A maker of laminated-glass lines needs a gantry suction cup glass lifter for the lay-up room, complete with its wheel tables and film unwinder. Washed sheets arrive from the washer. Each must be squared by hand, lifted, and laid on a sheet already covered with film. The finished stack then rolls on to the press. The next sheet arrives while the stack is still being worked on, so the stack must be able to lie still meanwhile.

Operators stand beside the glass and climb up to change film. A lifted sheet must stay up if power, air or any one vacuum hose fails. The room is clean, dry and heated, and nothing may mark the glass.

| Item | Target or limit |
|---|---|
| Volume | 20 stations a year |
| Largest sheet | 2,500 x 4,500 x 19 mm, 535 kg |
| Sheet range | 3 to 19 mm thick at full size; shortest 450 mm |
| Finished stack | up to 80 mm high and 1,100 kg |
| Washer and press | glass passes at 920 mm above the floor, 40 m/min |
| Transfer and return | 45 s at most |
| Grip | at least twice the sheet's weight |
| Film | three rolls on 152 mm cores, for full-width glass |
| Space | 17.5 m long, 5.3 m wide, 3.3 m high |
| Mass | 9,000 kg at most |
| Supply | 400 V three-phase, 10 kW; air at 6 bar |
| Raised walkways, ladders (GB 4053) | guards 900 mm high on every open side, holding 890 N at the top; equal steps of 225 to 300 mm |
| Build cost | 60,000 euros at most |

---

## What the largest sheet asks

A full sheet weighs 5.25 kN. I allow 200 kg for the suction frame and 700 kg for the carriage, so 735 kg is lifted and 1,435 kg travels. At 450 mm, the shortest sheet must always rest on two shafts, so their pitch must stay under 225 mm. I take 203.2 mm, which is sixteen chain pitches.

## Where sheet and stack lie

The incoming sheet lies across the entry table and the front of the lay-up table. The stack lies across the rest of the lay-up table and the exit table. Their centres are about 4,570 mm apart, with 68 mm between the sheets. One drive for the whole lay-up table would move the stack with each new sheet, so its 17 shafts are split into zones of seven and ten, each with its own motor.

A lay-up table as wide as the others would keep operators away from the film's edges. Mine is 1,560 mm over its covers, so a full sheet overhangs it by 470 mm a side. Its caps stop at 912 mm, under the glass.

## Six columns, not four

With four columns the long beams would span 7,860 mm. Half the moving weight, 7.0 kN at mid-span, would bend a 200 mm H beam by 6 mm. A middle pair of columns cuts the longest span to 4,250 mm and the sag to 1 mm. The beam can then be joined over a column from shorter bars.

The beams are welded from S235 flats. The lower flange is 16 mm, which gives the M16 column screws one diameter of thread. The carriage frame hangs partly between the beams to save height.

## One cylinder lifts four posts

Four cylinders would tilt the frame under an off-centre sheet. Four electric screws would stay level, but need more drives and couplings. I use one 160 mm air cylinder, a crank, and two lever shafts joined by a tie rod.

At 6 bar it pushes 12.1 kN, less 0.9 kN from the 0.5 bar held on its rod side. The top of the stroke is worst: the cylinder's lever arm is 142 mm and the links' 172 mm, leaving 11.1 x 142 / 172 = 9.2 kN against 7.2 kN. The 50 mm S355 shaft sees 7.2 kN x 0.2 m = 1.44 kN m, or 59 MPa of shear, and about 80 MPa across its pin hole; the crank's overhang adds about 50 MPa of bending. A spring-operated rod lock grips when air or current fails. It must hold 7.2 x 172 / 142 = 8.7 kN, which its maker has yet to confirm. The control must lower the frame fully only at the pick position: on an 80 mm stack that would squeeze the stems 90 mm, and they give 40, so there it must stop higher.

## Holding the glass

Twenty-four non-marking 160 mm cups, rated 900 N each, hold 21.6 kN, four times the sheet. They hang on two circuits of twelve. Either alone holds 10.8 kN, twice the full sheet. But without the outer bars' circuit, 4 mm glass overhangs 1.8 m and sees 3 x 24.5 kN/m³ x 1.8² / 0.004 = 60 MPa, over float glass's 45 MPa. Each circuit has a 5 l reservoir, a check valve and a valve that keeps its position without power. Sprung stems give 40 mm, so the cups settle on sheets of different thickness. The frame is slotted aluminium profile, along which the holders can be moved.

## Keeping a 4 m bridge square

Driving one side would let the other lag. Two servos would hold it square, but one motor and a cross shaft do so for less. A 2.4 N m servo, a 25:1 worm and 40.5 mm radius pinions give 2.4 x 25 x 0.75 / 0.0405 = 1,110 N at 0.5 m/s. Accelerating 1,435 kg at 0.5 m/s² takes 720 N, and rolling about 140 N.

Only the far truck's wheels have flanges. The near wheels are plain and 61 mm wide on a 40 mm rail, so the gauge may be 10 mm out. The 25 mm S355 truck plates carry the axles.

A loaded run into the buffers at full speed brings 179 J. Stopping it in about 18 mm could put 400 MPa into the guide rods. The two buffers at each end are therefore 80 mm long, of cellular polyurethane at 140 N/mm, and stop it in 36 mm, which halves that. Overtravel switches act 128 mm earlier, which needs 1 m/s² of braking. The servo's 3.2 N m brake alone gives 3.2 x 25 / 0.0405 = 1,975 N, or 1.4 m/s².

## Tables and squaring

A 1,100 kg stack rests on 22 shafts, 490 N each. A 25 mm shaft spanning a wide table would sag about 30 mm, so wide tables get a middle bearing. The narrow table does without and sags about 5 mm.

Each 1.5 kW gear motor gives 125 N m. Moving the stack at 0.5 m/s² takes about 770 N x 0.06 m = 46 N m. Short chains behind the far covers pass the drive along. Polyurethane tyres carry the glass.

For squaring, 198 polymer balls on 23 bars rise 22 mm above the wheels, and the sheet is pushed against three pegs. With bars 406 mm apart, only one row would lie under a 450 mm sheet at an end peg, and it would tip. So there is a bar in every gap between shafts, and the entry table's photocells look up beside the bars. Four 100 mm cylinders raise them through rubber mounts, which let the grid tilt without bending a rod.

## Film and walkways

Three expanding shafts carry the rolls. Swing arms take up the interleaf, and a chute leads the film down between two walkways, whose deck beams are 1,840 mm high. Seven rungs give eight steps of 230 mm.

Guard rails are S355 tube, 42.4 x 4 mm. In 32 x 4 mm tube, an end post alone under 890 N would see 890 x 900 / 2,199 = 364 MPa and yield. Welded to the rails it would share the load, but I estimate 286 MPa, and 316 MPa in the ladder handrails, both too near yield. The larger tube sees 890 x 900 / 4,241 = 189 MPa even alone, the 1,010 mm end hoop 212 MPa, and the handrails 316 x 2,199 / 4,241 = 164 MPa, all to be tested.

## Making twenty a year

No mould pays at this volume. Frames are sawn bar and box tube, welded and painted; hollow sections keep the mass down. Plates are laser- or plasma-cut, and holes that must line up are reamed after welding. Covers are bent sheet. Wheels, axles and pinions are turned from C45. Cylinders, gearboxes, bearings, racks, chains, cups and table wheels are bought.

## Lines, assembly and service

Supplies meet at a terminal box and air unit on the far exit column. They follow the far beam and reach the carriage through an energy chain and a tray. Hoses loop down to the suction frame.

Tables are set first, then columns and beams. The carriage is built on the floor and hoisted on, followed by front wheels, posts, suction frame and guide rods. The platform's side frames bolt together on site. Wheel shafts lift out of open slots, and the cross shaft lifts out once the cable arm and the truck covers are off.

## Check against the brief

**Glass.** The 535 kg payload is met by calculation. Full-size 3 mm glass is missed: I estimate 295 mm of droop against a 250 mm lift. At 4 mm the estimate is 167 mm, which clears the wheels by 69 mm but not an 80 mm stack. The outer cup bars must sit nearer the sheet's ends, on longer profiles; how near is to be worked out. The 450 mm minimum is met on the wheels and on the balls, where two rows lie under such a sheet at an end peg. Such sheets may hang on one circuit only, so protection against a failed hose is missed for them, as it is for thin full-size sheets. Neighbouring cups must hang on different circuits, close enough for every sheet to cover two; where they sit and how their hoses run is to be worked out.

**Stack and line.** An 80 mm stack passes 80 mm under the chute; 1,100 kg is met with the 5 mm sag. Passing height is 920 mm and speed 108 rpm x 0.377 m = 40.7 m/min: met.

**Cycle.** Travel takes about 20 s and four lift strokes 12.5 s, leaving 12 s for gripping and release. To be tested.

**Grip and failure.** Four times the weight: met. Holding time without power or air is to be tested. Only rubber and plastic touch the glass; that they leave no marks is to be tested too.

**Film.** Three shafts for 152 mm cores, 2,750 mm long: met.

**Space and mass.** 15.67 x 4.78 x 2.91 m, with the winder arms swinging: met. About 7,790 kg by estimate: met, to be weighed. The cabinet and the light curtains that must guard operators from the gantry are not in the model; they must be placed within these limits before release.

**Supply.** The cylinders are sized at 6 bar: met. Motors total 7.3 kW at their shafts; with losses and the 24 V supply, the 10 kW limit isn't shown, and the input must be worked out before release.

**Walkways.** Guards reach 921 mm and steps are 230 mm: met. Guards on every open side: missed, because the press end and the inner edges are open. Both need 900 mm guards. With rails 470 mm apart only 428 mm would stay between the tubes, so the walkways must widen outward to 450 mm clear throughout; how operators then reach the rolls must be worked out. Strength is to be tested.

**Volume and cost.** The processes suit twenty a year. Cost is not worked out, and must be from quotes before release; one lift cylinder, one travel servo, bought units and no moulds serve it.

**Other weak spots.** The second shaft on each motor chain has only 108 degrees of wrap, against the usual 120, so the motors must be moved or an idler added. How far a loaded carriage runs on after an overtravel switch acts is to be tested.

The model that follows does not have the longer suction frame, the closer cups on alternate circuits, the greater wrap on the motor chains, the cabinet and light curtains, or the missing guards and wider walkways. Its release must wait for all of them.

design.py (build123d, millimetres) builds the pieces and their assembly, and ends with product, the parts list, where each made piece names the folder of its shop programs. Its other words: bodies: what moves as one, the first standing still; joins: how the copies of a body hold; joints: a tree, each at 0 in the pose drawn; stops: copies that meet at the end of a range; loops: pins that close a linkage; couples: gears, screws, belts and cables; springs: their two ends; cables: drawn only; order: each copy with the way it comes from, and how far; show: about six seconds of the product at work; stands: false if it is held, hung or bolted down; mounted: what a wall, door or bench holds; carries: the load of its use; yearly: how many are made in a year; spec: the ratings, loads, sizes and flows of such a product; drives: what moves each axis; tools: tool points with their payload. Part 1 of 5:

FILE: design.py
"""Gantry suction cup glass lifter: the lay-up station of a laminated glass line, with three wheel tables and a film unwinder."""

import functools
import math
from collections import defaultdict, namedtuple
from contextlib import contextmanager

from build123d import *


# Gantry: x = 0 at the entry columns, y = 0 on the middle of the line
COLUMN_X = (0, 4250, 7860)
GANTRY_Y = 2040
H_SIZE, COLUMN_FLANGE_T, LOWER_FLANGE_T, UPPER_FLANGE_T, WEB_T = 200, 12, 16, 14, 8
FLOOR_PLATE_L, FLOOR_PLATE_W, FLOOR_PLATE_T = 620, 280, 20
ANCHOR_X, ANCHOR_Y = 130, 60  # M16 floor anchors
COLUMN_FOOT_L, COLUMN_PLATE_T, COLUMN_CAP_T, COLUMN_LOW = 530, 16, 14, 98
STUD_X, STUD_Y, STUD_L = 225, 58, 140
GUSSET_W, GUSSET_H = 100, 190
HEAD_W, HEAD_LOW, HEAD_LAND = 610, 1755, 40
BEAM_LOW = 2020
BEAM_TOP = BEAM_LOW + H_SIZE
HEAD_TOP = BEAM_LOW - COLUMN_CAP_T
CAP_BOLT_X, CAP_BOLT_Y = (140, 260), 45
BEAM_END_T = 12
BEAM_OVER = H_SIZE / 2 - BEAM_END_T
RAIL_W, RAIL_H, RAIL_Y, RAIL_OVER = 40, 25, 2080, 150
RAIL_STOP_L, RAIL_STOP_W, RAIL_STOP_T, RAIL_STOP_SCREWS = 190, 60, 20, (25, 70)
STOP_X, STOP_Y, STOP_W, STOP_H, STOP_T = 140, 1892, 110, 195, 12
BUFFER_D, BUFFER_L, BUFFER_Z = 75, 80, (140, 46)
STOP_SWITCH, SWITCH_L, SWITCH_OUT = (44, 20), 70, 38  # it trips 128 before the buffer, and stays behind it when squeezed

# Travel drive
MODULE_M, PINION_TEETH, BACKLASH, PINION_W = 3, 27, 0.3, 32
PINION_R = MODULE_M * PINION_TEETH / 2
TOOTH_PITCH = math.pi * MODULE_M
RACK_SIZE, RACK_TEETH, RACK_Y, RACK_SHIM = 30, 636, 2020, 3
RACK_L = RACK_TEETH * TOOTH_PITCH
RACK_SCREWS = [length * 2000 + x for length in range(3) for x in (100, 700, 1300, 1900)]
WORM_RATIO, WORM_OFFSET, WORM_CASE, WORM_HALF, WORM_PIN = 25, 80, (-125, 78), 95, 80

# Carriage
TRUCK_X, TRUCK_L, TRUCK_IN, TRUCK_OUT, TRUCK_LOW, TRUCK_TOP = 2685, 520, 1907, 2140, 2300, 2480
PLATE_T, TRUCK_T, TRUCK_COVER_T, TRUCK_SCREW_X = 12, 25, 2, 180
TRUCK_FACE = TRUCK_IN + TRUCK_T  # of the slotted plate under the truck's cover
RACK_START = TRUCK_X - 105 * TOOTH_PITCH
IDLER_Z = BEAM_TOP + RACK_SHIM + RACK_SIZE - MODULE_M + PINION_R
CROSS_SHAFT_Z, CROSS_SHAFT_D = IDLER_Z + 2 * PINION_R, 40
CROSS_BEARING_Y = (-1570, -340, 340, 1570)
PINION_HUB_D, PINION_HUB_L, PINION_PIN = 60, 30, 14
PINION_Y = RACK_Y - PINION_W / 2
TRACK_WHEEL_D, WHEEL_FLANGE_D, WHEEL_FLANGE_W, FLANGE_PLAY, WHEELBASE = 120, 138, 10, 1, 340  # flanges on the far wheels
TRACK_WHEEL_W = RAIL_W + FLANGE_PLAY + 2 * WHEEL_FLANGE_W
TRACK_WHEEL_Y = RAIL_Y - TRACK_WHEEL_W / 2
TRACK_WHEEL_Z = BEAM_TOP + RAIL_H + TRACK_WHEEL_D / 2
SPIGOT_D, SPIGOT_L, END_WASHER_T = 25, TRUCK_T - 1, 3
BALL_BORE, BALL_OD, BALL_W, BALL_RIM = 20, 47, 14, 28.6  # ISO 15 bearing 6204
FRAME_LOW, FRAME_H, CROSS_W, SIDE_W, SIDE_Y = 2120, 150, 100, 60, 1035  # carriage frame
FRAME_MID, FRAME_TOP = FRAME_LOW + FRAME_H / 2, FRAME_LOW + FRAME_H
FRONT_X, FRONT_WHEEL_X, FRONT_IN, TAIL_END = 570, 600, 1780, 3300
FRONT_WHEEL_Z = BEAM_LOW + LOWER_FLANGE_T + TRACK_WHEEL_D / 2
KEEPER_L, KEEPER_SIZE, KEEPER_PLAY, KEEPER_SCREW = 170, 30, 4, 70
KEEPER_Z = BEAM_TOP - UPPER_FLANGE_T - KEEPER_PLAY - KEEPER_SIZE / 2
STRIKER_T, STRIKER_BAR, STRIKER_ROOT, STRIKE_H, TRAVEL_OUT = 20, 2 * (TRUCK_IN - STOP_Y), TRUCK_X + 60, 80, 4600
STRIKER_LOW = BEAM_TOP + 6
STRIKE_X = COLUMN_X[2] + STOP_X - BUFFER_L - TRAVEL_OUT - PLATE_T
TRAVEL_IN = BUFFER_L - STOP_X - (FRONT_X - CROSS_W / 2 - STRIKER_T)
REDUCER_PAD_T, TORQUE_ARM, TORQUE_BUFFER_H = 20, 150, 20
SERVO_Z, SERVO_TOP, SERVO_D, SERVO_FLANGE_D, SERVO_BOLT = 2530, 2800, 100, 170, 51
ARM_Y, ARM_Z, ARM_SIZE, ARM_FRONT, ARM_TIP_Y = 1400, 2445, 40, 690, 2004
ARM_SCREWS = (-50, 50)  # the arm comes off to let the cross shaft in

# Lift
PICK_X, POST_X, POST_Y = 1750, 1065, 970
POST_W, POST_D, POST_L, LUG_PIN = 60, 40, 528, 28
LEVER_R, LEVER_T, LEVER_REACH, LEVER_RISE, LIFT_STROKE = 200, 15, 185, 65, 250
LEVER_ANGLE = math.degrees(math.asin(LEVER_RISE / LEVER_R))
LIFT_SHAFT_D, LIFT_SHAFT_END, BEARING_PAD_T = 50, 1075, 25
TIE_Y = 920  # beside the crank's bearing, so that the tie neither twists nor bends the shafts
PIN_BUSH_D = {16: 18, 25: 28}  # ISO 3547 wrapped bushes
CRANK_Y, CRANK_T, CRANK_LAG, CRANK_HUB_D, CRANK_HUB_L, CRANK_PINS = 1110, 25, 10, 88, 115, (67, 95)
CRANK_ANGLE = LEVER_ANGLE + CRANK_LAG
CYLINDER_LOW, CYLINDER_TOP, CYLINDER_CAP, CYLINDER_BORE, TRUNNION_Z = 2400, 2890, 180, 160, 2480
CYLINDER_STROKE, PISTON_TO_END, FORK_DEPTH, FORK_L = 250, 54, 110, 165
VALVE_PLATE_L, VALVE_PLATE_H, VALVE_PLATE_T = 300, 120, 8
LOCK_VALVE_X, LOCK_VALVE_HALF = -235, 40  # on the far side of that plate
GUIDE_D, GUIDE_LOW, GUIDE_BUSH_D = 30, 1325, 38  # fixed guide rods
GUIDE_BLOCK_W, GUIDE_BLOCK_L, GUIDE_BLOCK_H, GUIDE_BLOCK_Z, GUIDE_SCREW = 50, 70, 60, (1520, 1762), 17

# Suction frame
PROFILE_W, PROFILE_H, PROFILE_TOP, PROFILE_L = 40, 80, 1342, 2530
PROFILE_Z = PROFILE_TOP - PROFILE_H / 2
SLOT_Z = (-20, 20)
BAR_X = (-POST_X, -POST_X / 3, POST_X / 3, POST_X)
CUP_Y, EDGE_CUP_X = (-750, -375, 0, 375, 750), (-765, 840)
HOLDER_W, HOLDER_T, HOLDER_OUT = 60, 5, 60  # holders behind the bars
CUP_D, CUP_Z, CUP_H, CUP_BOSS_H, CUP_GIVE = 160, 1100, 24, 16, 40
CUP_TOP = CUP_Z + CUP_H + CUP_BOSS_H
STEM_D, STEM_BORE, STEM_L, STEM_IN, STEM_THREADS = 14, 8, 244, 13, (17, 33)
G14_D, G14_PITCH = 13.16, 1.337  # ISO 228 G1/4, sealed and locked with thread sealant
STEM_GUIDE_D, STEM_NUT_H, PORT_Z = 18, 16, 21
MANIFOLD_HALF, MANIFOLD_PORT_X, MANIFOLD_PORT_OUT = 62, 32, (20, 34)
JOINT_T, JOINT_SCREW_X, POST_PLATE_T = 6, 40, 10
POST_LAP = 25  # the plate is welded to the post all round this lap
ANGLE_LEG, ANGLE_T, ANGLE_SCREW, STRAP_SPAN = 120, 10, 90, 100

# Tables
CHAIN_PITCH, SPROCKET_TEETH, CHAIN_ROLLER, CHAIN_INSIDE, CHAIN_W = 12.7, 16, 8.51, 7.8, 17  # ISO 606 08B-1
SPROCKET_R = CHAIN_PITCH / 2 / math.sin(math.pi / SPROCKET_TEETH)
PITCH = 16 * CHAIN_PITCH
MODULE_SHAFTS, NARROW_SHAFTS = 12, (9, 8)
MODULE_L = MODULE_SHAFTS * PITCH
ENTRY_X = -2505
LAYUP_X = ENTRY_X + 2 * MODULE_L
EXIT_X = LAYUP_X + sum(NARROW_SHAFTS) * PITCH
WIDE, NARROW = 1300, 680  # from the middle to the inside of the side plates
SHAFT_Z, SHAFT_D, WHEEL_D, WHEEL_PITCH, WHEEL_FIRST = 860, 25, 120, 150, 135
SHAFT_GROUND_D, SHAFT_LEAD_IN = SHAFT_D - 0.05, 0.5  # under size, so that bearings, wheels and sprocket slide on over its chrome
TYRE_W, TYRE_T, WHEEL_HUB_D, WHEEL_HUB_L = 10, 6, 40, 30
SIDE_T, SIDE_LOW, SHAFT_SLOT = 10, 736, 32
CHAIN_ROWS, SPROCKET_PIN_OUT, DRIVE_END_OUT, FREE_END_OUT = (50, 72), 61, 80, 48  # beyond the inside of the side plate
LEG, LEG_IN, LEG_LOW, FOOT_PLATE_T = 60, 274, 96.5, 20
WIDE_LEGS = (LEG_IN, MODULE_L - LEG_IN)
NARROW_LEGS = (LEG_IN, NARROW_SHAFTS[0] * PITCH, 3278)
MID_RAIL_W, MID_RAIL_H, TOP_TUBE_H, STRIP_W, STRIP_T = 50, 70, 40, 40, 12
FISH_Z, FISH_SCREW_X = 780, (30, 70)  # fishplates between the modules
MOTOR_X, MOTOR_Z, MOTOR_H, SHELF_T = 355, 400, 120, 20
MOTOR_BOLTS = [(x, y) for x in (-80, 80) for y in (-155, -95)]
IDLER_X, CHAIN_IDLER_Z = 329, 770  # outside the slack strand, which it wraps round the first shaft's sprocket
Zone = namedtuple("Zone", "name first end shift")  # the shafts of one motor, which stands an even number of pitches further along
LAYUP_ZONE = Zone("layup", 0, 7, 0)  # under the head of the sheet that comes in
STACK_ZONE = Zone("stack", LAYUP_ZONE.end, sum(NARROW_SHAFTS), 10)  # under the stack, which must lie still meanwhile
STACK_MOTOR_X = MOTOR_X + STACK_ZONE.shift * PITCH
PROP_IN, MOTOR_HOLE = (205, 85), 84
COVER_T, COVER_R, COVER_DEPTH, COVER_LOW, COVER_TOP = 1.5, 5, 100, 95, 940  # creases have the radius of the brake
BEVEL_IN, BEVEL_ANGLE = 30, 30
BEVEL_H = BEVEL_IN / math.tan(math.radians(BEVEL_ANGLE))
COVER_SEAM, COVER_HEM, CAP_LIP_LOW = 0.5, 9, 882
Cover = namedtuple("Cover", "pitches over run drop screws top", defaults=(COVER_TOP,))
NOSE = Cover(10.5, 10, 120, 70, (3, 10))
BLUNT = Cover(8.5, 0, 32, 32, (3, 7))
LOW = BLUNT._replace(top=912)
PLAIN = Cover(5, 0, 0, 0, (0.5, 4.5))  # runs are split to fit the 2500 brake
PHOTOCELL_Y, PHOTOCELL_X, STOP_CELL_X = 330, (0, 2 * PITCH - 90), 3735

# Ball lift under the whole of a 4500 sheet, from the entry table on to the lay-up table
BALL_BARS = {ENTRY_X + k * PITCH: WIDE if k < 2 * MODULE_SHAFTS else NARROW for k in range(9, 32)}  # one in every gap between shafts
BALL_BAR_Z, BALL_BAR_H, BALL_BAR_W, BALL_BAR_SHORT, BALL_PITCH, BALL_STROKE = 842, 40, 50, 12, 250, 50
BEARER_Y, BEARER_LOW, BEARER_W, BEARER_H, BEARER_WALL = 500, 545, 50, 120, 5
STUB_W, STUB_T, STUB_SCREWS = 40, 8, (25, 95)
JACK_X, JACK_SIZE, JACK_BOLT, JACK_PLATE_T, JACK_BEAM_H = (300, 2980), 117, 44.5, 10, 120
MOUNT_D, MOUNT_H, MOUNT_STUD, MOUNT_THREAD = 75, 40, 20, 16
JACK_Z = BEARER_LOW - MOUNT_H - 10 - JACK_SIZE
PEG_D, PEG_H, PEG_HOLE, SIDE_PEG_Y = 25, 30, 16, -1270

# Unwinder platform
DECK_X, DECK_Y, DECK_LOW, DECK_H = (9290, 12200), (1520, 1990), 1740, 100
DECK_TOP = DECK_LOW + DECK_H
DECK_FOOT_T, BRACE_Z, LADDER_X = 10, 310, 11620
SPLICE_Y, SPLICE_W, SPLICE_T, SPLICE_BOLT = 1380, 130, 10, (50, 35)  # the platform comes apart here for painting and transport
LADDER_OUT, LADDER_KNEES, RUNGS, RUNG_H = 2320, (370, 1700), 7, 25
RUNG_PITCH = DECK_TOP / (RUNGS + 1)
RUNG_Z = [k * RUNG_PITCH - RUNG_H / 2 for k in range(1, RUNGS + 1)]
GUARD_D, GUARD_H, HOOP_H, KNEE_H = 42.4, 900, 1010, 460
GUARD_TOP, HOOP_TOP, GUARD_MID = DECK_TOP + GUARD_H, DECK_TOP + HOOP_H, DECK_TOP + KNEE_H
GUARD_R, GUARD_END, HANDRAIL_R, HANDRAIL_KNEE, KNEE_D = 85, 11540, 85, 1170, 22
RAIL_COPE, KNEE_COPE, POST_COPE = 11, 19, 6  # ends are coped to the tube that they are welded on, and reach this near to its centre
TOE_GAP = 10
GUARD_PANEL_Z = (DECK_TOP + TOE_GAP, 2160)
CABLE_NOTCH_W, CABLE_NOTCH_H = 20, 25  # for the lead of the walkway's stop station
GUARD_L = GUARD_END - DECK_X[0]
STAND_X, STAND_W, STAND_PLATE_T, PIVOT_Z = (10230, 10980, 11730), 160, 20, 2400
SWING_Y, SWING_R, SWING_W, SWING_OVER, SWING_PARKED, SWING_HEEL = 1470, 450, 80, 55, 11, (65, 105)
WINDER_D, WINDER_WALL, WINDER_HALF, WINDER_PIN = 60, 3, 1457, 9
ROLL_BACK, ROLL_Z, ROLL_D, ROLL_HALF = 350, 2045, 150, 1375
JOURNAL, JOURNAL_L = 40, 45
ROLLER_D, ROLLER_HALF = 70, 1480
DROPS = ((9707, 1060), (9990, 1150), (10630, 1335), (11080, 1465))  # x, lower end
DROP_ROLLER_Z = (1355, 1365, 1537, 1660)
NIP_D, NIP_STRETCH, NIP_PIN = 80, 1, 108  # the second roller is rubber covered and driven
DASHPOT_D, DASHPOT_L, DASHPOT_ARM, DASHPOT_PIN = 110, 60, 110, 72
CHUTE_X, CHUTE_Z, CHUTE_L, CHUTE_SLOPE, CHUTE_STRIP, CHUTE_TUBE = 9420, 1080, 2440, 15.5, 970, 40
TAB_W, TAB_T, TAB_SCREWS = 60, 8, (65, 115)

# Bearing units: shaft, centre height, length, width, bolt spacing, hole, foot, body, inner ring and its length
Pillow = namedtuple("Pillow", "bore high length width bolts hole foot body rim ring")
UCP205 = Pillow(25, 36.5, 140, 38, 105, 13, 15, 27, 33.7, 34)
UCP208 = Pillow(40, 49.2, 184, 54, 137, 17, 18, 35, 51.8, 49)
UCP210 = Pillow(50, 57.2, 206, 60, 159, 20, 21, 38, 62.5, 52)
Oval = namedtuple("Oval", "insert length width bolts hole foot body")
UCFL205 = Oval(UCP205, 130, 68, 99, 11.5, 15, 27)
UCFL208 = Oval(UCP208, 175, 100, 144, 16, 16, 36)

REAR_X = TRUCK_X + UCP208.high - CROSS_W / 2
TAIL_X = REAR_X + CROSS_W / 2
LIFT_SHAFT_X = (PICK_X - POST_X + LEVER_REACH, PICK_X + POST_X + LEVER_REACH)
LIFT_SHAFT_Z = FRAME_LOW - BEARING_PAD_T - UCP210.high
CYLINDER_X = LIFT_SHAFT_X[1] + LEVER_R * math.cos(math.radians(CRANK_ANGLE))
CRANK_PIN_Z = LIFT_SHAFT_Z - LEVER_R * math.sin(math.radians(CRANK_ANGLE))
LINK_PIN_Z = PROFILE_TOP + POST_L + LUG_PIN
MID_RAIL_TOP = SHAFT_Z - UCP205.high - STRIP_T
MID_RAIL_LOW = MID_RAIL_TOP - MID_RAIL_H
LEG_TOP = MID_RAIL_LOW + TOP_TUBE_H

# Units on the rear beam (y, half the screw spacing) and on the far exit column (z, half the spacing)
HORN, JUNCTION_BOX, LIFT_VALVE, EJECTOR = (1650, 55), (1300, 115), (760, 95), (480, 80)
RESERVOIRS, GRIP_VALVES = {-1: (-660, 215), 1: (90, 215)}, {-1: (-355, 55), 1: (-215, 55)}  # the near and the far vacuum circuit
TERMINAL_BOX, AIR_UNIT = (740, 170), (1150, 130)

# Emergency stop stations in each column, on both front legs of the platform and on both walkways
STATION, STATION_BASE_H, STATION_H, STATION_WALL, STATION_SCREWS = 68, 27, 53, 2.5, ((-20, -27), (20, 27))
STATION_Z, DECK_STATION_Z = 1300, 2110

# Earth studs
TABLE_EARTH_Y, EARTH_LUG = 200, 14
GANTRY_EARTH, CARRIAGE_EARTH = (COLUMN_X[2] + 75, GANTRY_Y + H_SIZE / 2, 490), (REAR_X - CROSS_W / 2, 1490, FRAME_MID)
PLATFORM_EARTH = (DECK_X[0], sum(DECK_Y) / 2, BRACE_Z + LEG / 2)


# ---------------------------------------------------------------- features

X, Y, Z, NX, NY, NZ = (1, 0, 0), (0, 1, 0), (0, 0, 1), (-1, 0, 0), (0, -1, 0), (0, 0, -1)
ON_BASE = (Align.CENTER, Align.CENTER, Align.MIN)
SIDES = (-1, 1)
COARSE = {4: 0.7, 5: 0.8, 8: 1.25, 10: 1.5, 12: 1.75, 14: 2, 16: 2, 20: 2.5}  # ISO 261
CLEAR = {4: 4.5, 5: 6.5, 8: 9, 10: 11, 12: 13.5, 16: 18}
HEXAGON = {10: (15, 9.2, 22.3), 14: (18, 12.8, 30.5), 16: (21, 14.4, 35)}  # DIN 6921: flats, height, flange
SOCKET = {4: (7, 3), 8: (13, 6), 10: (16, 8), 12: (18, 10), 16: (24, 14)}  # ISO 4762: head, key

S235, S355, C45, DC01, INOX = "mild steel S235", "structural steel S355", "steel C45", "steel DC01", "stainless steel 304"
BLUE, PANEL_BLUE, GREY, PALE, DARK = "#2f4f9f paint", "#3560c4 paint", "#8b8d98 paint", "#b9bbbf paint", "#2a2c32 paint"

PIECES = {}
Holes = namedtuple("Holes", "kind d along depth points pitch blind", defaults=(0, False))
Flange = namedtuple("Flange", "start end angle outline flanges", defaults=((),))


def listed(name, entry):
    def enter(make):
        PIECES[name] = entry
        make = functools.cache(make)
        make.piece = name
        return make
    return enter


def made(name, material, finish, **more):
    return listed(name, {"folder": name.lower().replace(" ", "_"), "material": material, "finish": finish, **more})


def bought(name, sold_as, material=None, finish=None, grams=None, **more):
    return listed(name, {"bought": sold_as, **({"material": material, "finish": finish, "grams": grams} if material else {}), **more})


def thread(d, start, end, male=False, pitch=None):
    return {"male": male, "d": d, "pitch": pitch or COARSE[d], "from": start, "to": end}


def drilled(d, along, depth, points):
    return Holes("drill", d, along, depth, points)


def clearance(m, along, depth, points):
    return Holes("clear", CLEAR[m], along, depth, points)


def reamed(d, along, depth, points):
    return Holes("ream", d, along, depth, points)


def tapped(m, along, depth, points, blind=False, pitch=None):
    return Holes("tap", m, along, depth, points, pitch or COARSE[m], blind)


def rod(d, start, along, length, mode=Mode.ADD):
    with Locations(Plane(start, z_dir=along)):
        Cylinder(d / 2, length, align=ON_BASE, mode=mode)


def bore(d, start, along, length):
    rod(d, start, along, length, Mode.SUBTRACT)


def block(x, y, z, mode=Mode.ADD):
    with Locations((x[0], y[0], z[0])):
        Box(x[1] - x[0], y[1] - y[0], z[1] - z[0], align=Align.MIN, mode=mode)


def hexagon(flats, z, height, mode=Mode.ADD):
    with BuildSketch(Plane.XY.offset(z), mode=Mode.PRIVATE) as sketch:
        RegularPolygon(flats / 2, 6, major_radius=False)
    extrude(sketch.sketch, amount=height, mode=mode)


def cut_holes(patterns):
    for holes in patterns:
        with Locations(*[Plane(point, z_dir=holes.along) for point in holes.points]):
            Cylinder(holes.d / 2, holes.depth, align=ON_BASE, mode=Mode.SUBTRACT)
            if holes.blind:  # the core hole goes three pitches deeper
                Cylinder((holes.d - holes.pitch) / 2, holes.depth + 3 * holes.pitch, align=ON_BASE, mode=Mode.SUBTRACT)


def outline_sketch(plane, corners):
    """Corners (x, y) or (x, y, radius); a plain number is a disc of that diameter."""
    with BuildSketch(plane, mode=Mode.PRIVATE) as sketch:
        if isinstance(corners, (int, float)):
            Circle(corners / 2)
        else:
            Polygon(*[corner[:2] for corner in corners], align=None)
            for x, y, radius in (corner for corner in corners if len(corner) == 3):
                fillet(sketch.vertices().sort_by_distance((x, y, 0))[0], radius)
    return sketch.sketch


def rectangle(x0, x1, y0, y1, *radius):
    return [(x0, y0, *radius), (x1, y0, *radius), (x1, y1, *radius), (x0, y1, *radius)]


def flat_bar(w, h):
    return {"type": "rect", "w": w, "h": h}


def box_tube(w, h, wall):
    return {"type": "box", "w": w, "h": h, "wall": wall, "r": 1.5 * wall}


def angle_bar(leg, wall):
    return {"type": "angle", "w": leg, "h": leg, "wall": wall}


def round_bar(d):
    return {"type": "round", "d": d}


def round_tube(d, wall):
    return {"type": "tube", "d": d, "wall": wall}


def section_sketch(plane, section):
    kind, wall = section["type"], section.get("wall")
    with BuildSketch(plane, mode=Mode.PRIVATE) as sketch:
        if kind == "rect":
            Rectangle(section["w"], section["h"])
        elif kind == "box":
            RectangleRounded(section["w"], section["h"], section["r"])
            RectangleRounded(section["w"] - 2 * wall, section["h"] - 2 * wall, section["r"] - wall, mode=Mode.SUBTRACT)
        elif kind == "angle":
            Rectangle(section["w"], wall, align=Align.MIN)
            Rectangle(wall, section["h"], align=Align.MIN)
        elif kind == "polygon":
            Polygon(*section["outline"], align=None)
            for void in section["holes"]:
                Polygon(*void, align=None, mode=Mode.SUBTRACT)
        else:
            Circle(section["d"] / 2)
            if wall:
                Circle(section["d"] / 2 - wall, mode=Mode.SUBTRACT)
    return sketch.sketch


def with_features(part, **features):
    """Keeps the list of features with the solid, for the machine programs."""
    part.features = features
    return part


def sawn(section, axis, start, end, *holes):
    """A length of stock. Its w lies along the next axis (X: Y, Y: Z, Z: X), its h along the one after."""
    plane = {"X": Plane.YZ, "Y": Plane.ZX, "Z": Plane.XY}[axis]
    with BuildPart() as bar:
        extrude(section_sketch(plane.offset(start), section), amount=end - start, dir=plane.z_dir)
        cut_holes(holes)
    return with_features(bar.part, section=section, axis=axis, start=start, end=end, holes=holes)


def chamfered_shaft(d, start, end, *holes):
    """Bright bar on y, with a lead-in at each end."""
    with BuildPart() as shaft:
        rod(d, (0, start, 0), Y, end - start)
        chamfer(shaft.edges().filter_by(GeomType.CIRCLE), SHAFT_LEAD_IN)
        cut_holes(holes)
    return with_features(shaft.part, section=round_bar(round(d)), axis="Y", start=start, end=end, holes=holes, d=d)


def flange_root(flange):
    """The flange's frame on its parent: x along the bend, y outward."""
    return Pos(*flange.start) * Rot(0, 0, math.degrees(math.atan2(flange.end[1] - flange.start[1], flange.end[0] - flange.start[0])))


def sheet_face(place, t, radius, outline, flanges):
    plane = Plane(place)
    extrude(outline_sketch(plane, outline), amount=t, dir=plane.z_dir)
    for flange in flanges:
        root = place * flange_root(flange)
        centre = t + radius if flange.angle > 0 else -radius
        hinge = Plane(root * Pos(0, 0, centre))
        edge = outline_sketch(Plane(root * Rot(90, 0, 0)), rectangle(0, math.dist(flange.start, flange.end), 0, t))
        revolve(edge, Axis(hinge.origin, hinge.x_dir * math.copysign(1, flange.angle)), abs(flange.angle))
        sheet_face(hinge.location * Rot(flange.angle, 0, 0) * Pos(0, 0, -centre), t, radius, flange.outline, flange.flanges)


def sheet(plane, t, outline, *holes, flanges=(), radius=0):
    """A plate, or sheet metal with flanges that fold toward the plane's normal."""
    with BuildPart() as plate:
        sheet_face(plane.location, t, radius, outline, flanges)
        cut_holes(holes)
    return with_features(plate.part, plane=plane, t=t, outline=outline, holes=holes, flanges=flanges, radius=radius)


def bent(section, plane, corners, radius, *holes):
    """Tube bent in one plane through its corner points."""
    with BuildPart() as tube:
        with BuildLine(plane) as path:
            FilletPolyline(*corners, radius=radius)
        start, second = (plane.from_local_coords(corner) for corner in corners[:2])
        heading = (second - start).normalized()
        sweep(section_sketch(Plane(start, x_dir=plane.z_dir.cross(heading), z_dir=heading), section), path=path.wire())
        cut_holes(holes)
    return with_features(tube.part, section=section, plane=plane, corners=corners, radius=radius, holes=holes)


def stepped(steps, edge):
    """Half section (r, z) of steps (diameter, length). Each corner that stands out is chamfered; edge is negative in a bore."""
    points, z, size = [], 0, abs(edge)
    for k, (d, length) in enumerate(steps):
        first = k == 0 or (d - steps[k - 1][0]) * edge > 2 * edge * edge
        last = k == len(steps) - 1 or (d - steps[k + 1][0]) * edge > 2 * edge * edge
        points += [(d / 2 - edge, z), (d / 2, z + size)] if first else [(d / 2, z)]
        z += length
        points += [(d / 2, z - size), (d / 2 - edge, z)] if last else [(d / 2, z)]
    return points


def tooth_gaps(z):
    """The gaps of a 20 degree involute pinion, with a tooth on +x."""
    base, root, tip = PINION_R * math.cos(math.radians(20)), PINION_R - 1.25 * MODULE_M, PINION_R + MODULE_M + 0.3

    def flank(r, side):
        involute = [math.tan(a) - a for a in (math.radians(20), math.acos(min(base / r, 1)))]
        angle = (TOOTH_PITCH / 2 + BACKLASH) / (2 * PINION_R) - involute[0] + involute[1]
        return r * math.cos(angle), side * r * math.sin(angle)

    with BuildSketch(mode=Mode.PRIVATE) as gap:
        with BuildLine():
            for side in SIDES:
                Line(flank(root, side), flank(base, side))
                ThreePointArc(flank(base, side), flank(PINION_R, side), flank(tip, side))
            for r in (root, tip):
                Line(flank(r, -1), flank(r, 1))
        make_face()
    with BuildSketch(Plane.XY.offset(z), mode=Mode.PRIVATE) as gaps:
        with PolarLocations(0, PINION_TEETH, start_angle=180 / PINION_TEETH):
            add(gap.sketch)
    return gaps.sketch


def turned(outside, inside, *holes, edge=0.5, teeth=None):
    """A piece revolved about z, from steps (diameter, length) outside and inside; teeth: where the pinion's teeth start and end."""
    length = sum(step[1] for step in outside)
    skin, hollow = stepped(outside, edge), stepped(inside, -edge) if inside else [(0, 0), (0, length)]
    with BuildPart() as piece:
        revolve(outline_sketch(Plane.XZ, skin + hollow[::-1]), Axis.Z)
        cut_holes(holes)
        if teeth:
            extrude(tooth_gaps(teeth[0]), amount=teeth[1] - teeth[0], dir=Z, mode=Mode.SUBTRACT)
    return with_features(piece.part, outside=outside, inside=inside, skin=skin, hollow=hollow, length=length, holes=holes, teeth=teeth)


# ---------------------------------------------------------------- standard parts
# Screws are class 8.8; all those on the carriage, the bearings and the motors go in with thread lock.

def cap_screw(m, length):
    with BuildPart() as screw:
        rod(SOCKET[m][0], (0, 0, 0), Z, m)
        rod(m, (0, 0, 0), NZ, length)
        hexagon(SOCKET[m][1], 0.45 * m, m, Mode.SUBTRACT)
    return screw.part


def hex_bolt(m, length):
    """Its flange bridges the wide slots of the bearing units."""
    flats, height, flange = HEXAGON[m]
    with BuildPart() as bolt:
        hexagon(flats, 0, height)
        rod(flange, (0, 0, 0), Z, m / 4)
        rod(m, (0, 0, 0), NZ, length)
    return bolt.part


def flange_bolt(m, length, grams):
    return bought(f"Bolt M{m}x{length}", f"hex flange bolt M{m} x {length}, class 8.8, zinc plated, DIN 6921", "steel", "zinc steel", grams,
                  threads=[thread(m, (0, 0, 0), (0, 0, -length), True)])


def nut(d, flats, height):
    with BuildPart() as part:
        hexagon(flats, 0, height)
        bore(d, (0, 0, 0), Z, height)
    return part.part


def ring(outside, inside, length, along=Z):
    with BuildPart() as part:
        rod(outside, (0, 0, 0), along, length)
        if inside:
            bore(inside, (0, 0, 0), along, length)
    return part.part


def pillow_housing(unit):
    """Housing and outer ring. The shaft lies on y, the foot below it; its bolt slots are drawn as round holes"""
    hub = unit.high - 2
    with BuildPart() as housing:
        block((-unit.length / 2, unit.length / 2), (-unit.width / 2, unit.width / 2), (-unit.high, unit.foot - unit.high))
        with BuildSketch(Plane.XZ):
            Circle(hub)
            Rectangle(2 * hub, hub + 1, align=(Align.CENTER, Align.MAX))
        extrude(amount=unit.body / 2, both=True)
        bore(unit.rim + 0.1, (0, -unit.body / 2, 0), Y, unit.body)
        cut_holes([drilled(unit.hole, Z, unit.foot, [(side * unit.bolts / 2, 0, -unit.high) for side in SIDES])])
    return housing.part


def pillow_ring(unit):
    """The inner ring and the slit collar that clamps it to the shaft are one plain ring, here and in the flanged units"""
    with BuildPart() as inner:
        rod(unit.rim, (0, -unit.ring / 2, 0), Y, unit.ring)
        bore(unit.bore, (0, -unit.ring / 2, 0), Y, unit.ring)
    return inner.part


def oval_housing(unit):
    """A two-bolt flange housing on z = 0, with its outer ring."""
    end, w = unit.length / 2, unit.width / 2
    half = [(0.4 * w, -w), (end, -w / 3), (end, w / 3), (0.4 * w, w)]
    with BuildPart() as housing:
        extrude(outline_sketch(Plane.XY, half + [(-x, -y) for x, y in half]), amount=unit.foot)
        rod(unit.width - 6, (0, 0, 0), Z, unit.body)
        bore(unit.insert.rim + 0.1, (0, 0, 0), Z, unit.body)
        cut_holes([drilled(unit.hole, Z, unit.foot, [(side * unit.bolts / 2, 0, 0) for side in SIDES])])
    return housing.part


def oval_ring(unit):
    with BuildPart() as inner:
        rod(unit.insert.rim, (0, 0, 1.7), Z, unit.insert.ring)
        bore(unit.insert.bore, (0, 0, 1.7), Z, unit.insert.ring)
    return inner.part


def clevis(depth):
    """DIN 71752 fork for a 16 pin on y; the shank points along z."""
    with BuildPart() as fork:
        extrude(outline_sketch(Plane.XZ.offset(-16), [(-16, -19, 12), (16, -19, 12), (16, depth + 8), (-16, depth + 8)]), amount=32, dir=NY)
        rod(26, (0, 0, depth + 8), Z, 24)
        block((-16, 16), (-8, 8), (-19, depth), Mode.SUBTRACT)
        bore(16, (0, -16, 0), Y, 32)
        bore(16, (0, 0, depth), Z, 32)
    return fork.part


ForkPin = namedtuple("ForkPin", "d grip groove clip back lug")
PIN_16, PIN_25 = ForkPin(16, 32, 15.2, 1, 2.2, 3.7), ForkPin(25, 70, 23.9, 1.2, 3, 4.4)  # DIN 471 grooves


def fork_pin(size):
    """The middle of its grip lies on the origin, its head toward z."""
    low = -size.grip / 2 - size.clip - 0.1
    with BuildPart() as pin:
        rod(size.d + 5, (0, 0, size.grip / 2), Z, 4)
        rod(size.d - 0.06, (0, 0, -size.grip / 2), Z, size.grip)
        rod(size.groove, (0, 0, low), Z, size.clip + 0.1)
        rod(size.d - 0.06, (0, 0, low), NZ, 3)
        chamfer(pin.edges().sort_by(Axis.Z)[0], 1)
    return pin.part


def circlip(size):
    inner = size.groove / 2
    with BuildPart() as clip:
        with BuildSketch():
            with Locations((0, 0.2 * size.back)):
                Circle(inner + 0.8 * size.back)
            Rectangle(2.75 * size.lug, inner + size.lug, align=(Align.CENTER, Align.MAX))
            Circle(inner, mode=Mode.SUBTRACT)
            Rectangle(0.9 * size.lug, size.d, align=(Align.CENTER, Align.MAX), mode=Mode.SUBTRACT)
        extrude(amount=size.clip)
    return clip.part


def pin_bush(size, length):
    """On y, about the origin, and as large as it is before it is pressed in."""
    with BuildPart() as bush:
        rod(PIN_BUSH_D[size.d] + 0.05, (0, -length / 2, 0), Y, length)
        chamfer(bush.edges().filter_by(GeomType.CIRCLE), 0.4)
        bore(size.d, (0, -length / 2, 0), Y, length)
    return bush.part


def lugs(half, width, t=4):
    """The mounting strip of a wall unit: on z = 0, with two M8 holes on x."""
    block((-half - 12, half + 12), (-width / 2, width / 2), (0, t))
    cut_holes([clearance(8, Z, t, [(side * half, 0, 0) for side in SIDES])])


@bought("Cap screw M4x10", "ISO4762 M4x10")
def make_cap_screw_m4x10():
    return cap_screw(4, 10)


@bought("Cap screw M8x12 with thread lock", "ISO4762 M8x12")
def make_cap_screw_m8x12():
    return cap_screw(8, 12)


@bought("Cap screw M8x16 with thread lock", "ISO4762 M8x16")
def make_cap_screw_m8x16():
    return cap_screw(8, 16)


@bought("Cap screw M8x20", "ISO4762 M8x20")
def make_cap_screw_m8x20():
    return cap_screw(8, 20)


@bought("Cap screw M8x30", "ISO4762 M8x30")
def make_cap_screw_m8x30():
    return cap_screw(8, 30)


@bought("Cap screw M8x50", "ISO4762 M8x50")
def make_cap_screw_m8x50():
    return cap_screw(8, 50)


@bought("Cap screw M8x55", "ISO4762 M8x55")
def make_cap_screw_m8x55():
    return cap_screw(8, 55)


@bought("Cap screw M8x70", "ISO4762 M8x70")
def make_cap_screw_m8x70():
    return cap_screw(8, 70)


@bought("Cap screw M10x20 with thread lock", "ISO4762 M10x20")
def make_cap_screw_m10x20():
    return cap_screw(10, 20)


@bought("Cap screw M10x35", "ISO4762 M10x35")
def make_cap_screw_m10x35():
    return cap_screw(10, 35)


@bought("Cap screw M12x20 with thread lock", "ISO4762 M12x20")
def make_cap_screw_m12x20():
    return cap_screw(12, 20)


@bought("Cap screw M16x30", "ISO4762 M16x30")
def make_cap_screw_m16x30():
    return cap_screw(16, 30)


@flange_bolt(10, 25, 30)
def make_bolt_m10x25():
    return hex_bolt(10, 25)


@flange_bolt(14, 35, 78)
def make_bolt_m14x35():
    return hex_bolt(14, 35)


@flange_bolt(16, 45, 124)
def make_bolt_m16x45():
    return hex_bolt(16, 45)


@bought("Levelling stud", "ROD M20x140")
def make_levelling_stud():
    return ring(20, 0, STUD_L, NZ)


@bought("Nut M4", "ISO4032 M4")
def make_nut_m4():
    return nut(4, 7, 3.2)


@bought("Nut M10", "ISO4032 M10")
def make_nut_m10():
    return nut(10, 16, 8.4)


@bought("Nut M20", "ISO4032 M20")
def make_nut_m20():
    return nut(20, 30, 18)


@bought("Lock nut M16", "ISO4035 M16")
def make_lock_nut_m16():
    return nut(16, 24, 8)


@bought("Link rod", "ROD M16x100")
def make_link_rod():
    return ring(16, 0, 100, NZ)


@bought("Tie rod", "ROD M16x1990")
def make_tie_rod():
    return ring(16, 0, 1990, NZ)


@bought("Link pin", "headed fork pin 16 h11 with circlip groove, grip 32, hardened", "steel", "bright steel", 66)
def make_link_pin():
    return fork_pin(PIN_16)


@bought("Crank pin", "headed fork pin 25 h11 with circlip groove, grip 70, hardened", "steel", "bright steel", 310)
def make_crank_pin():
    return fork_pin(PIN_25)


@bought("Circlip 16", "shaft circlip DIN 471 16 x 1, groove 15.2 x 1.1", "spring steel", "blackened steel", 0.8, flexible=True)
def make_circlip_16():
    return circlip(PIN_16)


@bought("Circlip 25", "shaft circlip DIN 471 25 x 1.2, groove 23.9 x 1.3", "spring steel", "blackened steel", 1.9, flexible=True)
def make_circlip_25():
    return circlip(PIN_25)


@bought("Lock nut M20", "ISO4035 M20")
def make_lock_nut_m20():
    return nut(20, 30, 10)


@bought("Switch nut", "ISO4035 M12x1")
def make_switch_nut():
    return nut(12, 18, 6)


@bought("Photocell nut", "sensor lock nut M18 x 1", "brass", "nickel", 8, threads=[thread(18, (0, 0, 0), (0, 0, 4), pitch=1)])
def make_photocell_nut():
    return nut(18, 24, 4)


@bought("Earth stud", "weld-on earth stud M8 with screw, serrated washer and ring terminal", "steel", "zinc steel", 33)
def make_earth_stud():
    with BuildPart() as stud:
        rod(16, (0, 0, 0), Z, EARTH_LUG + 3)
        hexagon(13, EARTH_LUG + 3, 5.3)
    return stud.part


@bought("Washer M8", "extra large washer ISO 7094 M8, 28 x 3", "steel", "zinc steel", 13)
def make_washer_m8():
    return ring(28, 9, END_WASHER_T)


@bought("Washer M16", "heavy washer M16, 34 x 5", "steel", "zinc steel", 27)
def make_washer_m16():
    return ring(34, 17, 5)


@bought("Support washer", "support washer DIN 988 S 20 x 28 x 2, ground", "spring steel", "bright steel", 4.7)
def make_support_washer():
    return ring(28, BALL_BORE + 0.1, 2)


@bought("Spring pin 6x40", "slotted spring pin ISO 8752 6 x 40", "spring steel", "blackened steel", 6)
def make_spring_pin_6x40():
    return ring(6, 3.6, 40)


@bought("Spring pin 8x60", "slotted spring pin ISO 8752 8 x 60", "spring steel", "blackened steel", 15)
def make_spring_pin_8x60():
    return ring(8, 4.8, 60)


@bought("Spring pin 10x60", "slotted spring pin ISO 8752 10 x 60", "spring steel", "blackened steel", 24)
def make_spring_pin_10x60():
    return ring(10, 6.0, 60)


@bought("Spring pin 16x85", "slotted spring pin ISO 8752 16 x 85", "spring steel", "blackened steel", 85)
def make_spring_pin_16x85():
    return ring(16, 9.6, 85)


@bought("Bearing outer ring", "BEARING 6204")
def make_bearing_outer_ring():
    return ring(BALL_OD, BALL_RIM + 0.1, BALL_W)


@bought("Bearing inner ring", "BEARING 6204")
def make_bearing_inner_ring():
    return ring(BALL_RIM, BALL_BORE, BALL_W)


@bought("Pillow block 205", "pillow block UEP205 with concentric clamp collar, shaft 25", "cast iron", GREY, 715)
def make_pillow_block_205():
    return pillow_housing(UCP205)


@bought("Pillow block ring 205", "pillow block UEP205 with concentric clamp collar, shaft 25", "bearing steel 100Cr6", "bright steel", 86)
def make_pillow_block_ring_205():
    return pillow_ring(UCP205)


@bought("Pillow block 208", "pillow block UEP208 with concentric clamp collar, shaft 40", "cast iron", BLUE, 1721)
def make_pillow_block_208():
    return pillow_housing(UCP208)


@bought("Pivot pillow block", "pillow block UEP208 with concentric clamp collar, shaft 40", "cast iron", DARK, 1721)
def make_pivot_pillow_block():
    return pillow_housing(UCP208)


@bought("Pillow block ring 208", "pillow block UEP208 with concentric clamp collar, shaft 40", "bearing steel 100Cr6", "bright steel", 279)
def make_pillow_block_ring_208():
    return pillow_ring(UCP208)


@bought("Pillow block 210", "pillow block UEP210 with concentric clamp collar, shaft 50", "cast iron", BLUE, 2449)
def make_pillow_block_210():
    return pillow_housing(UCP210)


@bought("Pillow block ring 210", "pillow block UEP210 with concentric clamp collar, shaft 50", "bearing steel 100Cr6", "bright steel", 351)
def make_pillow_block_ring_210():
    return pillow_ring(UCP210)


@bought("Button screw M5x12", "ISO7380 M5x12")
def make_button_screw_m5x12():
    with BuildPart() as screw:
        Cone(4.75, 2.4, 2.75, align=ON_BASE)
        rod(5, (0, 0, 0), NZ, 12)
        hexagon(3, 0.8, 2, Mode.SUBTRACT)
    return screw.part


# ---------------------------------------------------------------- gantry

STUDS = [(a * STUD_X, b * STUD_Y, 0) for a in SIDES for b in SIDES]
BAYS = ((COLUMN_X[0] - BEAM_OVER, COLUMN_X[1]), (COLUMN_X[1], COLUMN_X[2] + BEAM_OVER))
BEAM_BOLT_X = [*CAP_BOLT_X, *(COLUMN_X[1] + side * CAP_BOLT_X[1] for side in SIDES), *(COLUMN_X[2] - x for x in CAP_BOLT_X)]
RACK_SCREW_X = [RACK_START + x for x in RACK_SCREWS]
END_HALF = GANTRY_Y + H_SIZE / 2
WEB_H = H_SIZE - LOWER_FLANGE_T - UPPER_FLANGE_T


@made("Floor plate", S235, GREY, threads=[thread(20, (x, y, FLOOR_PLATE_T / 2), (x, y, -FLOOR_PLATE_T / 2)) for x, y, _ in STUDS])
def make_floor_plate():
    return sawn(flat_bar(FLOOR_PLATE_W, FLOOR_PLATE_T), "X", -FLOOR_PLATE_L / 2, FLOOR_PLATE_L / 2,
                tapped(20, NZ, FLOOR_PLATE_T, [(x, y, FLOOR_PLATE_T / 2) for x, y, _ in STUDS]),
                clearance(16, NZ, FLOOR_PLATE_T, [(a * ANCHOR_X, b * ANCHOR_Y, FLOOR_PLATE_T / 2) for a in SIDES for b in SIDES]))


@made("Column foot", S235, GREY)
def make_column_foot():
    return sawn(flat_bar(H_SIZE, COLUMN_PLATE_T), "X", -COLUMN_FOOT_L / 2, COLUMN_FOOT_L / 2,
                drilled(22, NZ, COLUMN_PLATE_T, [(x, y, COLUMN_PLATE_T / 2) for x, y, _ in STUDS]))


@made("Column web", S235, GREY)
def make_column_web():
    half = H_SIZE / 2 - COLUMN_FLANGE_T
    return sheet(Plane.YZ.offset(-WEB_T / 2), WEB_T, rectangle(-half, half, 0, HEAD_TOP - COLUMN_LOW),
                 tapped(4, NX, WEB_T, [(WEB_T / 2, y, STATION_Z + z - COLUMN_LOW) for y, z in STATION_SCREWS]))

@made("Column flange", S235, GREY)
def make_column_flange():
    return sawn(flat_bar(H_SIZE, COLUMN_FLANGE_T), "Z", 0, HEAD_LOW - COLUMN_LOW)


@made("Supply column flange", S235, GREY)
def make_supply_column_flange():
    screws = [(0, COLUMN_FLANGE_T / 2, z + end * half - COLUMN_LOW) for z, half in (TERMINAL_BOX, AIR_UNIT) for end in SIDES]
    return sawn(flat_bar(H_SIZE, COLUMN_FLANGE_T), "Z", 0, HEAD_LOW - COLUMN_LOW, tapped(8, NY, COLUMN_FLANGE_T, screws))


@made("Column head", S235, GREY)
def make_column_head():
    high = HEAD_TOP - HEAD_LOW
    half = [(H_SIZE / 2, 0), (HEAD_W / 2, high - HEAD_LAND), (HEAD_W / 2, high)]
    return sheet(Plane.XZ.offset(-COLUMN_FLANGE_T / 2), COLUMN_FLANGE_T, half + [(-x, z) for x, z in half[::-1]])


@made("Column gusset", S235, GREY)
def make_column_gusset():
    return sheet(Plane.XZ.offset(-COLUMN_FLANGE_T / 2), COLUMN_FLANGE_T, [(0, 0), (GUSSET_W, 0), (GUSSET_W, 6), (6, GUSSET_H), (0, GUSSET_H)])


@made("Column cap", S235, GREY)
def make_column_cap():
    bolts = [(a * x, b * CAP_BOLT_Y, COLUMN_CAP_T / 2) for x in CAP_BOLT_X for a in SIDES for b in SIDES]
    return sawn(flat_bar(H_SIZE, COLUMN_CAP_T), "X", -HEAD_W / 2, HEAD_W / 2, clearance(16, NZ, COLUMN_CAP_T, bolts))


def lower_flange(start, end):
    bolts = [(x - start, side * CAP_BOLT_Y, LOWER_FLANGE_T / 2) for x in BEAM_BOLT_X if start < x < end for side in SIDES]
    return sawn(flat_bar(H_SIZE, LOWER_FLANGE_T), "X", 0, end - start, tapped(16, NZ, LOWER_FLANGE_T, bolts))


def upper_flange(start, end):
    screws = [(x - start, RACK_Y - GANTRY_Y, UPPER_FLANGE_T / 2) for x in RACK_SCREW_X if start < x < end]
    return sawn(flat_bar(H_SIZE, UPPER_FLANGE_T), "X", 0, end - start, clearance(8, NZ, UPPER_FLANGE_T, screws))


def beam_web(start, end):
    return sawn(flat_bar(WEB_T, WEB_H), "X", 0, end - start)


@made("Entry bay lower flange", S235, BLUE)
def make_entry_bay_lower_flange():
    return lower_flange(*BAYS[0])


@made("Entry bay web", S235, BLUE)
def make_entry_bay_web():
    return beam_web(*BAYS[0])


@made("Entry bay upper flange", S235, BLUE)
def make_entry_bay_upper_flange():
    return upper_flange(*BAYS[0])


@made("Exit bay lower flange", S235, BLUE)
def make_exit_bay_lower_flange():
    return lower_flange(*BAYS[1])


@made("Exit bay web", S235, BLUE)
def make_exit_bay_web():
    return beam_web(*BAYS[1])


@made("Exit bay upper flange", S235, BLUE)
def make_exit_bay_upper_flange():
    return upper_flange(*BAYS[1])


@made("Beam end plate", S235, BLUE)
def make_beam_end_plate():
    return sheet(Plane.YZ.offset(-BEAM_END_T / 2), BEAM_END_T, rectangle(-H_SIZE / 2, H_SIZE / 2, 0, H_SIZE))


@made("End beam lower flange", S235, BLUE)
def make_end_beam_lower_flange():
    bolts = [(x - H_SIZE, a * GANTRY_Y + b * CAP_BOLT_Y, LOWER_FLANGE_T / 2) for x in CAP_BOLT_X for a in SIDES for b in SIDES]
    return sawn(flat_bar(LOWER_FLANGE_T, H_SIZE), "Y", -END_HALF, END_HALF, tapped(16, NZ, LOWER_FLANGE_T, bolts))


@made("End beam web", S235, BLUE)
def make_end_beam_web():
    return sawn(flat_bar(WEB_H, WEB_T), "Y", -END_HALF, END_HALF)


@made("End beam upper flange", S235, BLUE)
def make_end_beam_upper_flange():
    return sawn(flat_bar(UPPER_FLANGE_T, H_SIZE), "Y", -END_HALF, END_HALF)


@made("End beam stiffener", S235, BLUE)
def make_end_beam_stiffener():
    """It leads the buffer's push into the column"""
    deep = (H_SIZE - WEB_T) / 2 - 2
    return sheet(Plane.XZ.offset(-PLATE_T / 2), PLATE_T, [(10, 0), (deep, 0), (deep, WEB_H), (10, WEB_H), (0, WEB_H - 10), (0, 10)])


def rail(*holes):
    return sawn(flat_bar(RAIL_W, RAIL_H), "X", 0, COLUMN_X[2] / 2 + RAIL_OVER, *holes)


@made("Track rail", S355, DARK)
def make_track_rail():
    return rail()


@made("Tapped track rail", S355, DARK)
def make_tapped_track_rail():
    return rail(tapped(10, NZ, RAIL_H, [(x, 0, RAIL_H / 2) for x in RAIL_STOP_SCREWS]))


@made("Rail end block", S235, BLUE)
def make_rail_end_block():
    end = RAIL_STOP_SCREWS[1] + 20
    return sawn(flat_bar(RAIL_STOP_W, RAIL_STOP_T), "X", end - RAIL_STOP_L, end,
                clearance(10, NZ, RAIL_STOP_T, [(x, 0, RAIL_STOP_T / 2) for x in RAIL_STOP_SCREWS]))


@made("Stop plate", S235, BLUE)
def make_stop_plate():
    return sheet(Plane.YZ.offset(-STOP_T), STOP_T, rectangle(-STOP_W / 2, STOP_W / 2, 0, STOP_H),
                 tapped(12, NX, STOP_T, [(0, 0, z) for z in BUFFER_Z]), tapped(12, NX, STOP_T, [(0, -STOP_SWITCH[0], STOP_SWITCH[1])], pitch=1))


@made("Stop gusset", S235, BLUE)
def make_stop_gusset():
    return sheet(Plane.XZ.offset(-STOP_T / 2), STOP_T, [(-95, 0), (0, 0), (0, STOP_H - 5), (-6, STOP_H - 5), (-95, 6)])


@bought("Buffer", "cellular polyurethane buffer 75 x 80, 140 N/mm, one stud M12", "TPU", "#2f4f9f rubber", 240, threads=[thread(12, (0, 0, 0), (0, 0, -STOP_T), True)])
def make_buffer():
    with BuildPart() as buffer:
        rod(BUFFER_D, (0, 0, 0), Z, BUFFER_L)
        fillet(buffer.edges().sort_by(Axis.Z)[-1], 8)
        rod(12, (0, 0, 0), NZ, STOP_T)
    return buffer.part


@bought("Overtravel switch", "photoelectric switch M12 x 1 with background suppression, range set to 170 mm, 24 V, PNP, normally closed, M12 plug",
        "brass", "nickel", 30, threads=[thread(12, (0, 0, 0), (0, 0, SWITCH_L), True, 1)])
def make_overtravel_switch():
    return ring(12, 0, SWITCH_L)


@bought("Rack", "gear rack module 3, 30 x 30, tapped M8, a matched run of three 2 m lengths", C45, "blackened steel", 37500,
        threads=[thread(8, (x, 0, 0), (x, 0, 16)) for x in RACK_SCREWS])
def make_rack():
    slope, pitch_line = math.tan(math.radians(20)), RACK_SIZE - MODULE_M
    root = pitch_line - 1.25 * MODULE_M
    tooth = [(side * (TOOTH_PITCH / 4 - (z - pitch_line) * slope), z) for side, z in ((-1, root), (-1, RACK_SIZE), (1, RACK_SIZE), (1, root))]
    teeth = [((k + 0.5) * TOOTH_PITCH + x, z) for k in range(RACK_TEETH) for x, z in tooth]
    with BuildPart() as rack:
        with BuildSketch(Plane.XZ):
            Polygon((0, root), (0, 0), (RACK_L, 0), (RACK_L, root), *teeth[::-1], align=None)
        extrude(amount=RACK_SIZE / 2, both=True)
        cut_holes([drilled(8, Z, 16, [(x, 0, 0) for x in RACK_SCREWS])])
    return rack.part


@bought("Rack shim", "laminated peel-off shim washer 9 x 30 x 3, layers of 0.05", "steel", "bright steel", 15)
def make_rack_shim():
    """It is peeled at each screw until the pinion has its backlash there with the carriage empty."""
    return ring(RACK_SIZE, CLEAR[8], RACK_SHIM)


@bought("Terminal box", "steel terminal box 300 x 180 x 110 with a partition, terminals and glands; to the cabinet a 24-pole 500 V 16 A power plug, "
        "a 25-pole signal plug, a 12-pole safety plug and eight screened 12-pole M23 sockets", "steel", PALE, 5200)
def make_terminal_box():
    with BuildPart() as box:
        lugs(TERMINAL_BOX[1], 60)
        block((-150, 150), (-90, 90), (4, 114))
        block((-148, 148), (-88, 88), (6, 112), Mode.SUBTRACT)
        block((-29, -27), (-88, 88), (6, 112))  # 400 V lies below the partition
        for plug in ((-148, -28), (-10, 72), (95, 125)):
            block(plug, (90, 140), (40, 80))
        for x in (0, 40, 80, 120):
            for z in (35, 85):
                rod(26, (x, -90, z), NY, 25)
        bore(22.3, (0, 0, 112), Z, 2)
        bore(50, (0, 0, 0), Z, 6)  # rear knockout
    return box.part


@bought("Stop button nut", "panel nut M22 x 1.5", "PA6", "black plastic", 2, threads=[thread(22, (0, 0, 0), (0, 0, 5), pitch=1.5)])
def make_stop_button_nut():
    return nut(22, 28, 5)


@bought("Emergency stop", "emergency stop button, 22 mm, 40 mm head, 2 NC", "PA6", "red plastic", 70, threads=[thread(22, (0, 0, 0), (0, 0, -45), True, 1.5)])
def make_emergency_stop():
    with BuildPart() as button:
        rod(22, (0, 0, 0), NZ, 45)
        rod(30, (0, 0, 0), Z, 18)
        rod(40, (0, 0, 18), Z, 14)
        fillet(button.edges().sort_by(Axis.Z)[-1], 6)
    return button.part


STATION_UNIT = "latching mushroom emergency stop in a yellow surface box, turn to release, two NC contacts 24 V 3 A"


def station_shell(low, top, room):
    half, inner = STATION / 2, STATION / 2 - STATION_WALL
    extrude(outline_sketch(Plane.XY.offset(low), rectangle(-half, half, -half, half, 5)), amount=top - low)
    extrude(outline_sketch(Plane.XY.offset(room), rectangle(-inner, inner, -inner, inner, 3)), amount=top - low - STATION_WALL, mode=Mode.SUBTRACT)


@bought("Stop station base", STATION_UNIT, "PC", "grey plastic", 71)
def make_stop_station_base():
    with BuildPart() as base:
        station_shell(0, STATION_BASE_H, STATION_WALL)
        cut_holes([clearance(4, Z, STATION_WALL, [(x, y, 0) for x, y in STATION_SCREWS])])
    return base.part


@bought("Stop station lid", STATION_UNIT, "PC", "yellow plastic", 40)
def make_stop_station_lid():
    with BuildPart() as lid:
        station_shell(STATION_BASE_H, STATION_H, STATION_BASE_H)
        bore(22.2, (0, 0, STATION_H), NZ, STATION_WALL)
    return lid.part


@bought("Stop station head", STATION_UNIT, "PA6", "red plastic", 40)
def make_stop_station_head():
    with BuildPart() as head:
        rod(22, (0, 0, STATION_H), NZ, 10)
        rod(29.5, (0, 0, STATION_H), Z, 20)
        rod(40, (0, 0, STATION_H + 20), Z, 19)
        fillet(head.edges().sort_by(Axis.Z)[-1], 6)
    return head.part


@bought("Air service unit", "air service unit G1/2 with shut-off valve, filter, regulator, gauge and 5/2 solenoid valve 24 V with exhaust throttles", "aluminium", "aluminium", 1900)
def make_air_service_unit():
    with BuildPart() as unit:
        lugs(AIR_UNIT[1], 40)
        block((-30, 30), (-55, 55), (4, 70))
        rod(50, (-100, 0, 40), X, 190)
        rod(45, (0, -28, 70), Z, 25)
    return unit.part


# ---------------------------------------------------------------- carriage

BEAM_UNITS = (HORN, JUNCTION_BOX, LIFT_VALVE, EJECTOR, *RESERVOIRS.values(), *GRIP_VALVES.values())
REAR_TUBE, FRONT_TUBE, SIDE_TUBE = box_tube(FRAME_H, CROSS_W, 8), box_tube(FRAME_H, CROSS_W, 5), box_tube(SIDE_W, FRAME_H, 4)


@made("Rear beam", S235, BLUE)
def make_rear_beam():
    tie_z = LIFT_SHAFT_Z + (LEVER_R + math.sqrt(LEVER_R ** 2 - (LIFT_STROKE / 2) ** 2)) / 2
    return sawn(REAR_TUBE, "Y", -TRUCK_IN, TRUCK_IN,
                drilled(70, X, CROSS_W, [(-CROSS_W / 2, TIE_Y, tie_z - FRAME_MID)]),
                tapped(8, X, REAR_TUBE["wall"], [(-CROSS_W / 2, y + side * half, 0) for y, half in BEAM_UNITS for side in SIDES]),
                tapped(8, NX, REAR_TUBE["wall"], [(CROSS_W / 2, ARM_Y, z) for z in ARM_SCREWS]))


@made("Front beam", S235, BLUE)
def make_front_beam():
    return sawn(FRONT_TUBE, "Y", -FRONT_IN, FRONT_IN)


def side_member(start, end, guide_x):
    return sawn(SIDE_TUBE, "X", 0, end - start,
                drilled(GUIDE_D + 0.25, NZ, FRAME_H, [(guide_x - start, 0, FRAME_H / 2)]),
                drilled(8, Y, SIDE_W, [(guide_x - start, -SIDE_W / 2, 0)]))


@made("Side member", S235, BLUE)
def make_side_member():
    return side_member(FRONT_X + CROSS_W / 2, REAR_X - CROSS_W / 2, PICK_X - POST_X)


@made("Tail member", S235, BLUE)
def make_tail_member():
    return side_member(TAIL_X, TAIL_END, PICK_X + POST_X)


@made("Cylinder bearer", S235, BLUE)
def make_cylinder_bearer():
    return sawn(SIDE_TUBE, "X", 0, TAIL_END - TAIL_X)


@made("Truck plate", S355, BLUE)
def make_truck_plate():
    """Its origin lies on the cross shaft, which drops into its slot."""
    top, low, axle, idler, keel = (z - CROSS_SHAFT_Z for z in (TRUCK_TOP - TRUCK_COVER_T, TRUCK_LOW, TRACK_WHEEL_Z, IDLER_Z, FRAME_LOW - 10))
    end, slot = TRUCK_L / 2 - TRUCK_COVER_T - 2, CROSS_SHAFT_D / 2 + 3
    half = [(75, keel, 6), (110, axle - 65, 20), (205, axle - 65, 20), (225, low), (end, low), (end, top), (slot, top), (slot, -slot, 20)]
    axles, face = [(-WHEELBASE / 2, axle), (0, idler), (WHEELBASE / 2, axle)], -TRUCK_T / 2
    return sheet(Plane.XZ.offset(face), TRUCK_T, half + [(-x, *rest) for x, *rest in half[::-1]],
                 tapped(14, Y, TRUCK_T, [(side * UCFL208.bolts / 2, face, 0) for side in SIDES]),
                 reamed(SPIGOT_D, Y, TRUCK_T, [(x, face, z) for x, z in axles]),
                 clearance(8, Y, TRUCK_T, [(side * KEEPER_SCREW, face, KEEPER_Z - CROSS_SHAFT_Z) for side in SIDES]),
                 tapped(5, NZ, 13, [(side * TRUCK_SCREW_X, 0, top) for side in SIDES], blind=True))
